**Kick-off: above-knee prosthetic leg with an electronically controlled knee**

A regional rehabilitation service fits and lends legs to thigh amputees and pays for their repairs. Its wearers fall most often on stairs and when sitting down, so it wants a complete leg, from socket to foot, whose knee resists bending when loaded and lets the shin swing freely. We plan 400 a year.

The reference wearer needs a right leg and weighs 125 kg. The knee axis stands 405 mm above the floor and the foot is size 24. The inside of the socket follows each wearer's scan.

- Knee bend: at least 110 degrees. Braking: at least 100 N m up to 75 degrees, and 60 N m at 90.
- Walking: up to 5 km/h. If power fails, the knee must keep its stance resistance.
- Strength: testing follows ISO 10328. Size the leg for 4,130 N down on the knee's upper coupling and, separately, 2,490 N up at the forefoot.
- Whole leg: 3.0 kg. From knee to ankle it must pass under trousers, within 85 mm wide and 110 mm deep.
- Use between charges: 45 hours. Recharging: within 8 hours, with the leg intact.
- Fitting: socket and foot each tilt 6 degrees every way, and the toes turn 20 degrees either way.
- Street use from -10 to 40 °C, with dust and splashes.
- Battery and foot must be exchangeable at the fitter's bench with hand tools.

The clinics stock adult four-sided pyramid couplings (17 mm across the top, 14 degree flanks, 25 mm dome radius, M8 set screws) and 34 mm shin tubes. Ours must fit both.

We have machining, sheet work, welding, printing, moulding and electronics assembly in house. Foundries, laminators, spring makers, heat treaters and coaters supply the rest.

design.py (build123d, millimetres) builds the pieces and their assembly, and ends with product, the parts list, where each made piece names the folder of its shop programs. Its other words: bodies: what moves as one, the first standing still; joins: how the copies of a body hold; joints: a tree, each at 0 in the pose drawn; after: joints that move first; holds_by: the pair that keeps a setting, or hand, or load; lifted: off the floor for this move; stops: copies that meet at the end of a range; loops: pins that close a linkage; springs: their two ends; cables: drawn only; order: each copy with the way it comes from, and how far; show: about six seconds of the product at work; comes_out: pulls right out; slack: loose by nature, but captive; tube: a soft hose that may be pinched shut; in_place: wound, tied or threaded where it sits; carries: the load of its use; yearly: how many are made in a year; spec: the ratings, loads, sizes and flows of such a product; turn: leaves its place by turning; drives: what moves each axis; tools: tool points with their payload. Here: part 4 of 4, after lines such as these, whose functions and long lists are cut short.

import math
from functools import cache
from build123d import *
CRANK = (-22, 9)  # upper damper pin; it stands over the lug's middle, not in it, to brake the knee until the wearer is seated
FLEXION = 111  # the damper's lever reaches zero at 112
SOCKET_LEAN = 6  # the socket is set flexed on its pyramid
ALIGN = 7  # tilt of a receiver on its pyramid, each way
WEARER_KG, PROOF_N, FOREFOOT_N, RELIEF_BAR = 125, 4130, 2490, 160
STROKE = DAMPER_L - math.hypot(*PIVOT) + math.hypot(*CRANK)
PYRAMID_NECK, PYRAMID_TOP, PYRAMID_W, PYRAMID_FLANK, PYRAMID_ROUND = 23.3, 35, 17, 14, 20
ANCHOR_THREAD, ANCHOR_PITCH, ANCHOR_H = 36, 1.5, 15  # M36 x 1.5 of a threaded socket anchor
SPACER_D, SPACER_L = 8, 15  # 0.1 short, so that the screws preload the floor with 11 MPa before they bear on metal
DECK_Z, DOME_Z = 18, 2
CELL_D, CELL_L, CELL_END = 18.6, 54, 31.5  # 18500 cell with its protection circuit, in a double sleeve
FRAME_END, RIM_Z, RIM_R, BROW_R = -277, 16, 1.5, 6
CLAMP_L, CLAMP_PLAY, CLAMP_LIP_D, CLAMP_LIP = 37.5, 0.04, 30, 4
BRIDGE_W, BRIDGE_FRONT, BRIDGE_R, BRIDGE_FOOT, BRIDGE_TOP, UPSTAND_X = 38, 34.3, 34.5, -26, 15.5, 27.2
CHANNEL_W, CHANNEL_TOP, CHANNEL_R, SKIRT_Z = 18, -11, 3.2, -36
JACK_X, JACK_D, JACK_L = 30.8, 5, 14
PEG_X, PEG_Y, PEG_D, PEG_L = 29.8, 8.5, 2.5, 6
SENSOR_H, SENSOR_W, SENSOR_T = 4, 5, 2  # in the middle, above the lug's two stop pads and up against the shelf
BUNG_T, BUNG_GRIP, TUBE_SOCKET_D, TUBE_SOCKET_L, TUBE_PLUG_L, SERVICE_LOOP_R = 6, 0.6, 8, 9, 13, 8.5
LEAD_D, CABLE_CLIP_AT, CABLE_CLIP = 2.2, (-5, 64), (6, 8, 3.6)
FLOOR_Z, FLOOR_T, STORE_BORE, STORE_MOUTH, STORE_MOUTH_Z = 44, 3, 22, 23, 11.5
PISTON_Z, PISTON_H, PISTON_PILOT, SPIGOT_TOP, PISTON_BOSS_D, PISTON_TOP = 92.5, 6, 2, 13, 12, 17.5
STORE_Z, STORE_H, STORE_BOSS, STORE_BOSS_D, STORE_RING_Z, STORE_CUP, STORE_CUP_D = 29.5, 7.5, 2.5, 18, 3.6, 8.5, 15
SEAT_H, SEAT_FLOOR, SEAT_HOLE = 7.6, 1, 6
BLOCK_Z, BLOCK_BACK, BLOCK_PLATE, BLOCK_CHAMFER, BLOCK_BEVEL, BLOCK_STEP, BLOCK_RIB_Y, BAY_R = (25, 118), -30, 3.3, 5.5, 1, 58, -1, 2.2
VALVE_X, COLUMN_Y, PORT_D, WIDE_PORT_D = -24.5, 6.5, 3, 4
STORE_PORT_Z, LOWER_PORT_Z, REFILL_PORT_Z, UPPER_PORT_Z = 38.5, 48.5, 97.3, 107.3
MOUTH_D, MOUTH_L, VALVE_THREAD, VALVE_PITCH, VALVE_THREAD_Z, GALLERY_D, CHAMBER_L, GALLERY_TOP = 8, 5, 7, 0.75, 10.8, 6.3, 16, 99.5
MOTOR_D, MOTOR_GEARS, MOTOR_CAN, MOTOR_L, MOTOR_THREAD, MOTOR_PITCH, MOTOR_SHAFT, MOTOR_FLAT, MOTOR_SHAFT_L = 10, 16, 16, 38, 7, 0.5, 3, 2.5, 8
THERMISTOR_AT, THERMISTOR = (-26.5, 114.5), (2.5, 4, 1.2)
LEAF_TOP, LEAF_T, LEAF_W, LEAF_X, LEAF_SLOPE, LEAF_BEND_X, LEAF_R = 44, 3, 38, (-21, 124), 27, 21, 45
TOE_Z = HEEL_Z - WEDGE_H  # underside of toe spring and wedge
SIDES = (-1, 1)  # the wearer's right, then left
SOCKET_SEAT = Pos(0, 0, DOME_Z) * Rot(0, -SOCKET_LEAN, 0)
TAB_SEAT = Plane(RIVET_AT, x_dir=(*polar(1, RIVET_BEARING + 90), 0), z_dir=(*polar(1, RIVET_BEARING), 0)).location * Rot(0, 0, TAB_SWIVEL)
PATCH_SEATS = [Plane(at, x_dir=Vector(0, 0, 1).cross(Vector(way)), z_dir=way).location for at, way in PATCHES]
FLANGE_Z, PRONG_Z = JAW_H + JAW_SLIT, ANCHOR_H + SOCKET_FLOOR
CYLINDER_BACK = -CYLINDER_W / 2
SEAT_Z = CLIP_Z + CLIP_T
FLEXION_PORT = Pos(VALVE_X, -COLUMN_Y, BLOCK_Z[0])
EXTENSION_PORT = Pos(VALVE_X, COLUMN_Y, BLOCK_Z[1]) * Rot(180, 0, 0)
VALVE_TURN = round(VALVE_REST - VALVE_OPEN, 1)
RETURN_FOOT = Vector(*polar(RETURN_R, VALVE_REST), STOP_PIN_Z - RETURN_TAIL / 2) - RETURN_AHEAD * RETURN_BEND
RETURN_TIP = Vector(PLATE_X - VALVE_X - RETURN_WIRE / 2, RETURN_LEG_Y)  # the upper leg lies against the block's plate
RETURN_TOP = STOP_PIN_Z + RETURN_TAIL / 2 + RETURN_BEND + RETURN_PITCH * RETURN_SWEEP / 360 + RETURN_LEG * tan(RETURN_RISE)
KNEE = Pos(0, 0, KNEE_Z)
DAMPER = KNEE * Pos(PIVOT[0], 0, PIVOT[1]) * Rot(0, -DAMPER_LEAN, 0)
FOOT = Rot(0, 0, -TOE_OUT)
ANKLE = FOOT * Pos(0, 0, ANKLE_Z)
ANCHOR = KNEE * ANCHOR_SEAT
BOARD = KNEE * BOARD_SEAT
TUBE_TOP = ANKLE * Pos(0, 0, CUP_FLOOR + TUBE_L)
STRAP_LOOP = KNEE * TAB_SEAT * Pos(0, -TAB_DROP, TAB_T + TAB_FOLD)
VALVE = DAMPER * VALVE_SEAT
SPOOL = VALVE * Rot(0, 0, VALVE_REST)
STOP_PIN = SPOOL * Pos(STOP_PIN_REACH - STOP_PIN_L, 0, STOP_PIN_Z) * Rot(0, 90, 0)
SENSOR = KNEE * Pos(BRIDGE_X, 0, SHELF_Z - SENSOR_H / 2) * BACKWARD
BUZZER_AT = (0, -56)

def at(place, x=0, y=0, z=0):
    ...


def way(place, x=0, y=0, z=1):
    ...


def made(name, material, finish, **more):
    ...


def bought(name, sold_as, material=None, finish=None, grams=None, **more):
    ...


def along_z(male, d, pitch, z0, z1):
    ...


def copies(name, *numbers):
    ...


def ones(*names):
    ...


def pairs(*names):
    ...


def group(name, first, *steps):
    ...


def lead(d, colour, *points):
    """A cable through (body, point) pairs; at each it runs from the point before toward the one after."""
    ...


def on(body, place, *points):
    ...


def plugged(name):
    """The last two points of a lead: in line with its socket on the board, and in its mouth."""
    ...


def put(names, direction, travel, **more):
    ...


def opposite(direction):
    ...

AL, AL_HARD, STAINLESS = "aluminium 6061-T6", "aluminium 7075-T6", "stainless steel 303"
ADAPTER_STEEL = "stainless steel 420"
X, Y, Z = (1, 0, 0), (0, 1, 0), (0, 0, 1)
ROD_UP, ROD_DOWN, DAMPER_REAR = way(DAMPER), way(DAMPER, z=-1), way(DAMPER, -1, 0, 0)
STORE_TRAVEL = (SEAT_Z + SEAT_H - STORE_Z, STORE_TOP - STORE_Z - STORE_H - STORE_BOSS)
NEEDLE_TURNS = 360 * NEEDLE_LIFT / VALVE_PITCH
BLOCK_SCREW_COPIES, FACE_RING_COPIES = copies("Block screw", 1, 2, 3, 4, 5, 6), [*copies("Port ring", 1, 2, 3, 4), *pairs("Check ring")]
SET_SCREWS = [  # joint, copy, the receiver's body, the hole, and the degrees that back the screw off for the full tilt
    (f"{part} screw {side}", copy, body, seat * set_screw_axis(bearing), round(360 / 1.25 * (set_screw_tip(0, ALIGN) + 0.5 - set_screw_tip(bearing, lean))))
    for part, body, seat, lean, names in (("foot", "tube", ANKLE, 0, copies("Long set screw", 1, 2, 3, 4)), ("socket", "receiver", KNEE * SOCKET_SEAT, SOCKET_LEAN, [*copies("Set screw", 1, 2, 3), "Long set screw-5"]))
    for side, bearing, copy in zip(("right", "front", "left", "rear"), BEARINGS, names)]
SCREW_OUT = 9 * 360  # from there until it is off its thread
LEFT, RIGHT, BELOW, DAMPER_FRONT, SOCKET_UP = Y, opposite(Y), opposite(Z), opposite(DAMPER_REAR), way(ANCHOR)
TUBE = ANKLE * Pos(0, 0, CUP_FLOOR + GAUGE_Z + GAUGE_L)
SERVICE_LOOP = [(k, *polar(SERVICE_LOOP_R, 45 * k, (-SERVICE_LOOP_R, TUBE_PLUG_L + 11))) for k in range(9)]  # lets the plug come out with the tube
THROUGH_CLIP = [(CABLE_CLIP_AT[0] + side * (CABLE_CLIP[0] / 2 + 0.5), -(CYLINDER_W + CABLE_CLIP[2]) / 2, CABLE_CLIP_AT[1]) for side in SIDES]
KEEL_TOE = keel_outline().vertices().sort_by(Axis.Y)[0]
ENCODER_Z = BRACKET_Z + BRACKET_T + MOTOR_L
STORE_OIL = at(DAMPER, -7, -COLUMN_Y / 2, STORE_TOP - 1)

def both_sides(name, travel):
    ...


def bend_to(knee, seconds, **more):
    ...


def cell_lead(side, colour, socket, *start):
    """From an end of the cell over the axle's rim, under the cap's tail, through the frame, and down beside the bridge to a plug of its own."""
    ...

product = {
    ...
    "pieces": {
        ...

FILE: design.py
        **made("Anchor", ADAPTER_STEEL, "stainless steel", threads=[along_z(False, ANCHOR_THREAD, ANCHOR_PITCH, 0, ANCHOR_H)]),
        **bought("Anchor screw", "ISO4762 M5x20", finish="stainless steel"),
        **made("Socket", "PA12", "#e3b088 paint", inside="black paint"),
        **bought("Prong spacer", f"round spacer 5.3 x {SPACER_D} x {SPACER_L}", AL, "aluminium", 1.1),
        **made("Prong plate", AL_HARD, "aluminium"),
        **bought("Prong screw", "ISO10642 M5x25"),
        **made("Distal pad", "foam", "dark grey rubber"),
        **made("Strap tab", "PP", "white plastic", set=True),
        **made("Strap loop", "stainless steel 304", "stainless steel"),
        **bought("Rivet", "copper belt rivet 5 x 8 with burr, as set", "copper", "#8a6444 copper", 2.3, set=True),
        **made("Hook patch", "fabric", "#c9c9c6 fabric"),
    },

    "bodies": {
        "shin": [],
        "tube": [*ones("Sensor tube", "Ankle receiver", "Tube bung", "Tube socket", "Tube plug"), *pairs("Strain gauge")],
        "foot": [*ones("Foot shell", "Sole", "Sock", "Keel", "Toe spring", "Heel spring", "Heel wedge", "Foot adapter"), *pairs("Foot bolt")],
        "head": [*ones("Head", "Ring magnet", "Upper pin"), *pairs("Bearing cup", "Bearing needles", "Thrust washer")],
        "receiver": ones("Socket receiver"),
        "socket": [*ones("Anchor", "Anchor screw", "Socket", "Prong plate", "Distal pad", "Strap tab", "Rivet"), *copies("Prong screw", 1, 2, 3, 4), *copies("Prong spacer", 1, 2, 3, 4), *pairs("Hook patch")],
        "strap loop": ones("Strap loop"),
        "cover": ones("Top cover"),
        "cylinder": [*ones("Cylinder", "Rod guide", "Guide bush", "Rod seal", "Rod wiper", "Bore ring", "Extension spring", "Accumulator spring", "Spring seat", "Circlip", "Valve block", "Fill plug", "Valve sleeve",
                           "Sleeve screw", "Sleeve ring", "Spool ring", "Return spring", "Motor bracket", "Valve motor", "Oil thermistor", "Damper cover", "Cover screw", "Keeper washer", "Cable clip"),
                     *copies("Valve ring", 3, 4), "Small screw-3", *pairs("Pivot bush", "Check ball", "Check spring", "Bracket screw"), *BLOCK_SCREW_COPIES, *FACE_RING_COPIES],
        "rod": ones("Piston", "Piston seal", "Relief ball", "Relief spring", "Rod", "Rod eye", "Eye bush"),
        "accumulator": ones("Accumulator piston", "Accumulator ring"),
        "spool": ones("Stance spool", "Coupling", "Stop pin", "Valve motor shaft"),
        "flexion needle": ones("Swing throttle", "Valve ring"),
        "extension needle": ["Swing throttle-2", "Valve ring-2"],
        **{name: [copy] for name, copy, *_ in SET_SCREWS},
    },
    "joins": [
        ["Sole-1", "Foot shell-1", "glue"], ["Heel wedge-1", "Heel spring-1", "glue"], ["Sensor tube-1", "Ankle receiver-1", "glue"],
        *[[gauge, "Sensor tube-1", "glue"] for gauge in copies("Strain gauge", 1, 2)],
        ["Bridge-1", "Frame-1", "glue"], *[[piece, "Frame-1", "press"] for piece in ("Axle-1", *pairs("Pivot dish"))],
        *[[piece, "Bridge-1", "glue"] for piece in ones("Bumper", "Angle sensor", "Charging socket")],
        *[[piece, "Board-1", "glue"] for piece in ones("Vibration motor", "Board pad")], ["Cable clip-1", "Cylinder-1", "glue"], ["Oil thermistor-1", "Valve block-1", "glue"], ["Axis cap-1", "Axle nut-1", "snap"], ["Axis cap-2", "Axle-1", "snap"],
        *[["Tube bung-1", piece, "press"] for piece in ones("Sensor tube", "Tube socket")],
        # Thread locker; the axle's nut is not drawn tight, but sets the head's end play.
        ["Axle nut-1", "Axle-1", "glue"], ["Piston-1", "Rod-1", "glue"], ["Rod eye-1", "Rod-1", "glue"], ["Valve motor-1", "Motor bracket-1", "glue"], *[[screw, "Lower pin-1", "glue"] for screw in pairs("Pivot screw")],
        *[[piece, "Head-1", "press"] for piece in (*pairs("Bearing cup"), "Upper pin-1")], ["Ring magnet-1", "Head-1", "glue"],
        *[[bush, "Cylinder-1", "press"] for bush in copies("Pivot bush", 1, 2)], ["Eye bush-1", "Rod eye-1", "press"],
        ["Guide bush-1", "Rod guide-1", "press"], ["Rod wiper-1", "Rod guide-1", "snap"], ["Stop pin-1", "Coupling-1", "press"], ["Circlip-1", "Cylinder-1", "snap"],
        *[[piece, "Socket-1", "glue"] for piece in (*ones("Anchor", "Prong plate"), *pairs("Hook patch"))], ["Distal pad-1", "Prong plate-1", "glue"],
        *[["Rivet-1", piece, "stake"] for piece in ones("Socket", "Strap tab")],
    ],
    "joints": [
        # The damper's lever is 21 mm at the straight knee, 20 at 60 degrees and 10 at 90, where the wearer is seated. At 112 it would go over centre, so the bridge stops the knee at 111.
        # Nothing latches the knee: it yields to the wearer's load as the oil lets it, and the spring straightens it
        {"name": "knee", "type": "hinge", "on": "shin", "moves": "head", "at": at(KNEE), "axis": opposite(Y), "range": [0, FLEXION], "holds_by": "load"},
        # The tube turns all round in its slack clamp, but the gauges' lead allows half a turn each way
        {"name": "toe-out", "type": "hinge", "on": "shin", "moves": "tube", "at": at(TUBE_TOP), "axis": Z, "holds_by": ones("Frame", "Sensor tube")},
        # All four set screws hold each pyramid, with thread locker once aligned. Its turn is no setting, only twist while they are slack
        {"name": "foot alignment", "type": "ball", "on": "tube", "moves": "foot", "at": at(ANKLE), "axis": Z, "range": {"tilt": [-ALIGN, ALIGN], "lean": [-ALIGN, ALIGN], "turn": [-ALIGN, ALIGN]},
         "after": {name: turns for name, _, body, _, turns in SET_SCREWS if body == "tube"}, "holds_by": ones("Long set screw", "Foot adapter"), "lifted": True},
        {"name": "socket alignment", "type": "ball", "on": "head", "moves": "receiver", "at": at(KNEE, z=DOME_Z), "axis": Z, "range": {"tilt": [SOCKET_LEAN - ALIGN, SOCKET_LEAN + ALIGN], "lean": [-ALIGN, ALIGN], "turn": [-ALIGN, ALIGN]},
         "after": {name: turns for name, _, body, _, turns in SET_SCREWS if body == "receiver"}, "holds_by": ones("Set screw", "Head")},
        {"name": "socket turn", "type": "screw", "on": "receiver", "moves": "socket", "at": at(ANCHOR), "axis": SOCKET_UP, "pitch": ANCHOR_PITCH, "range": [0, 360 * ANCHOR_H / ANCHOR_PITCH], "comes_out": True,
         "holds_by": ones("Anchor", "Socket receiver")},  # the first turn sets its rotation
        # A key reaches the foot's set screws over the shell's rim, with the sock's cuff turned down; with the shell off they come out too
        *[{"name": name, "type": "screw", "on": body, "moves": name, "at": at(hole), "axis": way(hole), "pitch": 1.25, "range": [0, turns + (body == "receiver") * SCREW_OUT], "comes_out": body == "receiver"}
          for name, _, body, hole, turns in SET_SCREWS],
        {"name": "strap loop", "type": "hinge", "on": "socket", "moves": "strap loop", "at": at(STRAP_LOOP), "axis": way(STRAP_LOOP, -1, 0, 0), "slack": True},
        {"name": "charging cover", "type": "slide", "on": "shin", "moves": "cover", "at": at(KNEE, PEG_X, 0, RIM_Z), "axis": Z, "range": [0, PEG_L + 1], "comes_out": True, "holds_by": ones("Top cover", "Bridge")},
        {"name": "damper pivot", "type": "hinge", "on": "shin", "moves": "cylinder", "at": at(DAMPER), "axis": Y},
        {"name": "damper stroke", "type": "slide", "on": "cylinder", "moves": "rod", "at": at(DAMPER, z=PISTON_Z), "axis": ROD_DOWN, "range": [0, round(STROKE + 0.05, 1)]},
        {"name": "accumulator", "type": "slide", "on": "cylinder", "moves": "accumulator", "at": at(DAMPER, z=STORE_Z), "axis": ROD_UP, "range": STORE_TRAVEL, "holds_by": "load"},
        # The valve rests on its stance stop, where the encoder takes its zero at every step; the motor opens it against the return spring.
        {"name": "stance valve", "type": "hinge", "on": "cylinder", "moves": "spool", "at": at(SPOOL), "axis": ROD_DOWN, "range": [0, VALVE_TURN]},
        *[{"name": f"{name} throttle", "type": "screw", "on": "cylinder", "moves": f"{name} needle", "at": at(DAMPER * port), "axis": way(DAMPER * port), "pitch": VALVE_PITCH, "range": [0, NEEDLE_TURNS],
           "holds_by": [f"Valve ring-{n}", "Valve block-1"]} for n, name, port in ((1, "flexion", FLEXION_PORT), (2, "extension", EXTENSION_PORT))],
    ],
    "loops": [{"between": ["rod", "head"], "at": at(KNEE, CRANK[0], 0, CRANK[1]), "axis": Y}],
    "stops": [
        {"joint": "knee", "at": 0, "between": ["Head-1", "Bumper-1"]}, {"joint": "knee", "at": FLEXION, "between": ["Head-1", "Bridge-1"]},
        {"joint": "stance valve", "at": 0, "between": ones("Stop pin", "Valve block")}, {"joint": "stance valve", "at": VALVE_TURN, "between": ones("Stop pin", "Motor bracket")},
        {"joint": "flexion throttle", "at": 0, "between": ones("Swing throttle", "Keeper washer")},
        {"joint": "accumulator", "at": STORE_TRAVEL[0], "between": ones("Accumulator piston", "Spring seat")}, {"joint": "accumulator", "at": STORE_TRAVEL[1], "between": ones("Accumulator piston", "Cylinder")},
        *[{"joint": f"{name} throttle", "at": NEEDLE_TURNS, "between": [f"Swing throttle-{n}", "Valve block-1"]} for n, name in ((1, "flexion"), (2, "extension"))],
    ],
    "springs": [
        {"copy": "Extension spring-1", "from": ["cylinder", at(DAMPER, z=FLOOR_Z)], "to": ["rod", at(DAMPER, z=PISTON_Z)]},
        {"copy": "Accumulator spring-1", "from": ["cylinder", at(DAMPER, z=SEAT_Z + SEAT_FLOOR)], "to": ["accumulator", at(DAMPER, z=STORE_Z + STORE_CUP)]},
        {"copy": "Return spring-1", "from": ["cylinder", at(VALVE, RETURN_TIP.X, RETURN_TIP.Y, RETURN_TOP)], "to": ["spool", at(VALVE, *RETURN_FOOT)]},
    ],
    "drives": [{"joint": "stance valve", "by": ones("Valve motor", "Valve motor shaft"), "rated": 0.04, "peak": 0.085, "speed": 900}],
    "tools": [{"on": "Socket-1", "at": at(ANCHOR, z=PRONG_Z), "payload_kg": WEARER_KG}],
    "carries": [{"on": ["Prong plate-1"], "newtons": round(9.81 * WEARER_KG)}],
    # The cell carries its own protection; the core of its thermistor runs with the black lead, and each lead has its own plug.
    # One rail, 3.0 to 4.2 V from the cell (2 Ah, fused at 1 A): it feeds the motor's bridge (0.7 A stalled on a full cell), the vibration motor's transistor (80 mA),
    # and a 3.0 V regulator (50 mA) for processor, beeper, encoder, angle sensor, oil thermistor and gauges.
    # Charging socket: four cores, 5 V, 0.4 A to the charger, which the cell's thermistor stops, and a serial line by which the fitter zeroes the sensors and sets thresholds and stance resistance.
    # Valve motor, encoder and oil thermistor: eight cores to the bridge, two counter inputs and an analogue input. Angle sensor: three cores to an analogue input, on a five-pole plug that fits no other socket.
    # Gauges: a full bridge, four cores to the amplifier. There is no stop button: without power the return spring sets the valve to stance resistance.
    "cables": [
        cell_lead(1, "red", "cell plus", (2, CELL_END + 0.5, 0)),
        cell_lead(-1, "black", "cell minus", (0, CELL_END - CELL_L, 0), (0.5, -31, 0), (2.5, -33.6, 0)),
        lead(1.6, "black", *on("shin", KNEE, (JACK_X - 1, 0, BRIDGE_TOP - JACK_L), (JACK_X - 1, 0, CHANNEL_TOP), (27, 0.5, -20), (22, 1, -28), (19, 1.5, -33.5)), *plugged("service")),
        lead(1.6, "grey", *on("shin", SENSOR, (-SENSOR_H / 2, 0, SENSOR_T / 2)), *on("shin", BOARD, (-0.5, 12.5, 12), (-3, 6.5, 8.5), (-5, 0, 7.5), (-5.5, -9, 10), (-6.5, -14.5, 11)), *plugged("angle")),
        lead(1, "blue", *on("shin", BOARD, (-3.4, BUZZER_AT[1] - 2, -1.4), (-8, -62, -1.4), (-9.5, -75, -2), (-9.5, -78.5, 0.5)), *plugged("buzz")),
        lead(1, "red", *on("tube", TUBE, (-13.8, 0, -1), (-11, 0, 6), (0, 0, 11), (11, 0, 6), (13.8, 1.5, -1))),
        lead(LEAD_D, "black", *on("tube", TUBE, (13.1, -1, -1), (11.5, -1, 9), (2, 0, 19)), *on("tube", TUBE_TOP, (0, 0, -TUBE_SOCKET_L - 3), (0, 0, -TUBE_SOCKET_L))),
        lead(LEAD_D, "black", *on("tube", TUBE_TOP, (0, 0, TUBE_PLUG_L)), *on("shin", TUBE_TOP, *SERVICE_LOOP), *on("shin", KNEE, (13.5, 0, -203), (18, 1, -190), (20.3, 2, -175), (23.5, 2.5, -135)), *plugged("gauge")),
        lead(0.6, "yellow", *on("cylinder", DAMPER, (THERMISTOR_AT[0], BLOCK_RIB_Y - THERMISTOR[2], THERMISTOR_AT[1]), (-26.3, -4.3, ENCODER_Z + 2), (-26, -5, ENCODER_Z))),
        lead(LEAD_D, "grey", *on("cylinder", DAMPER, (VALVE_X, -COLUMN_Y - MOTOR_D / 2, ENCODER_Z - 3), (VALVE_X, -14, ENCODER_Z - 7), (-23.5, -14.7, 94), (-23, -14.9, 78), (-22.5, -16.2, 73), (-19, -17.8, 67.5), (-13, -17.8, 64), *THROUGH_CLIP),
             *on("shin", KNEE, (4, -18.5, -115), (13, -18.5, -95), (15, -18.5, -56), (16, -15, -45), (17.5, -9, -43)), *plugged("motor")),
    ],
    "spec": {
        "grams": 3000,
        "volts": 3.7, "run_hours": 45,
        "loads": [{"in": "Cylinder-1", "bar": RELIEF_BAR}, {"on": "Head-1", "newtons": PROOF_N, "way": BELOW, "at": at(KNEE, z=DOME_Z + PYRAMID_TOP)},
                  {"on": "Keel-1", "newtons": FOREFOOT_N, "way": Z, "at": at(FOOT, KEEL_TOE.X, 0, KEEL_TOE.Y)}],
        # About 40 cm3 of damper oil fill chambers, ports and accumulator; the oil is not drawn
        "flows": [
            {"of": "oil", "bar": RELIEF_BAR, "in": at(DAMPER, CYLINDER_BACK + 2, -COLUMN_Y, LOWER_PORT_Z), "out": STORE_OIL, "open": {"stance valve": VALVE_TURN}, "shut": {"flexion throttle": NEEDLE_TURNS}},
            {"of": "oil", "bar": RELIEF_BAR, "in": at(DAMPER, CYLINDER_BACK + 2, COLUMN_Y, UPPER_PORT_Z), "out": STORE_OIL, "open": {"extension throttle": 0}, "shut": {"extension throttle": NEEDLE_TURNS}},
        ],
    },
    "order": [
        {"put": ["Frame-1"]},
        group("electronics", "Bridge-1", put("Bumper-1", Z, 22), put("Charging socket-1", Z, JACK_L + 2), put("Angle sensor-1", way(SENSOR), 10),
              group("board", "Board-1", put(ones("Vibration motor", "Board pad"), way(BOARD, z=-1), 8)), put("@board", way(BOARD), 15), put(pairs("Small screw"), way(BOARD), 15)),
        put("@electronics", Z, 120),
        group("damper", "Cylinder-1", put("Extension spring-1", ROD_UP, 85),
              group("piston", "Piston-1", put("Piston seal-1", ROD_DOWN, 8), put("Relief ball-1", ROD_UP, 20), put("Relief spring-1", ROD_UP, 18), put("Rod-1", ROD_UP, 11)), put("@piston", ROD_UP, 45),
              group("guide", "Rod guide-1", put("Rod seal-1", ROD_DOWN, 28), put("Guide bush-1", ROD_DOWN, 20), put("Rod wiper-1", ROD_UP, 5), put("Bore ring-1", ROD_DOWN, 14)), put("@guide", ROD_UP, 80),
              group("eye", "Rod eye-1", put("Eye bush-1", LEFT, 12)), put("@eye", ROD_UP, 11),
              group("accumulator", "Accumulator piston-1", put("Accumulator ring-1", ROD_UP, 10)), put("@accumulator", ROD_DOWN, 52),
              put("Accumulator spring-1", ROD_DOWN, 50), put("Spring seat-1", ROD_DOWN, 30), put("Circlip-1", ROD_DOWN, 22), *both_sides("Pivot bush", 8), put(pairs("Check spring"), DAMPER_REAR, 6),
              group("valves", "Valve block-1",
                    group("flexion needle", "Swing throttle-1", put("Valve ring-1", ROD_DOWN, 4)), put("@flexion needle", ROD_DOWN, 20),
                    group("extension needle", "Swing throttle-2", put("Valve ring-2", ROD_UP, 4)), put("@extension needle", ROD_UP, 20),
                    group("plug", "Fill plug-1", put("Valve ring-3", ROD_DOWN, 4)), put("@plug", ROD_DOWN, 14), put("Keeper washer-1", ROD_DOWN, 3), put("Small screw-3", ROD_DOWN, 6),
                    group("stance valve", "Valve sleeve-1", put("Sleeve ring-1", ROD_DOWN, 10), put("Valve ring-4", ROD_DOWN, 4), put("Spool ring-1", ROD_UP, 4), put("Stance spool-1", ROD_DOWN, 22), put("Coupling-1", ROD_UP, 5),
                          put("Stop pin-1", way(STOP_PIN), 8)), put("@stance valve", ROD_UP, 76), put("Sleeve screw-1", RIGHT, 8),
                    put("Return spring-1", ROD_UP, 60), put(pairs("Check ball"), DAMPER_FRONT, 7), put(FACE_RING_COPIES, DAMPER_FRONT, 3)),
              put("@valves", DAMPER_REAR, 10), put(BLOCK_SCREW_COPIES, DAMPER_REAR, 22),
              group("motor", "Motor bracket-1", put(ones("Valve motor", "Valve motor shaft"), ROD_UP, 10)), {"put": ["@motor"], "path": [way(DAMPER, z=6), way(DAMPER, -20, 0, 0)]},
              put(pairs("Bracket screw"), DAMPER_REAR, 8), put("Oil thermistor-1", RIGHT, 18),
              put("Damper cover-1", DAMPER_REAR, 18), put("Cover screw-1", DAMPER_REAR, 18), put("Cable clip-1", RIGHT, 5)),
        group("head", "Head-1", put("Ring magnet-1", LEFT, 28),
              *[put([f"Bearing cup-{n}", f"Bearing needles-{n}"], (0, side, 0), 19) for n, side in zip((1, 2), SIDES)],
              put("@damper", DAMPER_REAR, 25), put("Upper pin-1", LEFT, 50), *both_sides("Thrust washer", 3)),
        put("@head", ROD_UP, 220), put("Axle-1", LEFT, 68), put("Axle nut-1", RIGHT, 5),
        put("Lower pin-1", RIGHT, 48), *both_sides("Pivot dish", 10), *both_sides("Pivot screw", 12),
        put("Cell-1", RIGHT, 68), put("Cell pad-1", RIGHT, 14), *both_sides("Axis cap", 10), put("Top cover-1", Z, 30),
        group("tube", "Sensor tube-1", *[{"put": [f"Strain gauge-{n}"], "path": [way(ANKLE, inward, 0, 0), [0, 0, -45]]} for n, inward in ((1, -3), (2, 3))], put("Ankle receiver-1", BELOW, 26),
              put("Tube bung-1", Z, BUNG_T + 2), put(ones("Tube socket", "Tube plug"), Z, TUBE_SOCKET_L + 2)),
        put("@tube", BELOW, CLAMP_L + TUBE_PLUG_L), put(pairs("Clamp screw"), LEFT, 18),
        group("springs", "Keel-1", put("Foot adapter-1", Z, 5), put("Toe spring-1", BELOW, 40), put("Heel spring-1", BELOW, 5), put(pairs("Foot bolt"), BELOW, 45), put("Heel wedge-1", BELOW, 8)),
        put("@springs", BELOW, 20), *[put(copy, way(hole), 18) for _, copy, _, hole, _ in SET_SCREWS[:4]],
        {"put": ["Sock-1"], "in_place": "opened"},  # it is pulled on over the springs
        group("shell", "Foot shell-1", put("Sole-1", BELOW, 14)),
        {"put": ["@shell"], "turn": {"at": at(FOOT, LEAF_X[1], 0, TOE_Z), "axis": way(FOOT, 0, -1, 0), "angle": 12}, "from": way(FOOT, 1, 0, -0.62), "travel": 160},  # with a shoehorn
        group("socket", "Socket-1", put("Anchor-1", opposite(SOCKET_UP), ANCHOR_H + 3), put(copies("Prong spacer", 1, 2, 3, 4), SOCKET_UP, 310), put("Prong plate-1", SOCKET_UP, 300),
              put(copies("Prong screw", 1, 2, 3, 4), SOCKET_UP, 320), put("Distal pad-1", SOCKET_UP, 300),
              put("Socket receiver-1", opposite(SOCKET_UP), ANCHOR_H + 2), put("Anchor screw-1", way(ANCHOR, 0, -1, 0), 40),
              group("strap", "Strap loop-1", put("Strap tab-1", way(TAB_SEAT, z=-1), 30, turn={"at": at(STRAP_LOOP), "axis": way(STRAP_LOOP, 1, 0, 0), "angle": 90})), put("@strap", way(TAB_SEAT), 10), put("Rivet-1", way(TAB_SEAT), 12),
              *[{"put": [f"Hook patch-{n}"], "path": [way(seat, z=25), [0, 0, 130]]} for n, seat in zip((1, 2), PATCH_SEATS)]),
        put("@socket", way(SOCKET_SEAT), 25), *[put(copy, way(hole), 22) for _, copy, _, hole, _ in SET_SCREWS[4:]],
    ],
    "show": [bend_to(12, 0.7), bend_to(0, 0.5), {"move": {"stance valve": VALVE_TURN}, "seconds": 0.3}, bend_to(65, 0.8), bend_to(0, 0.7), {"move": {"stance valve": 0}, "seconds": 0.3}, bend_to(110, 1.6), bend_to(0, 1.2)],
}
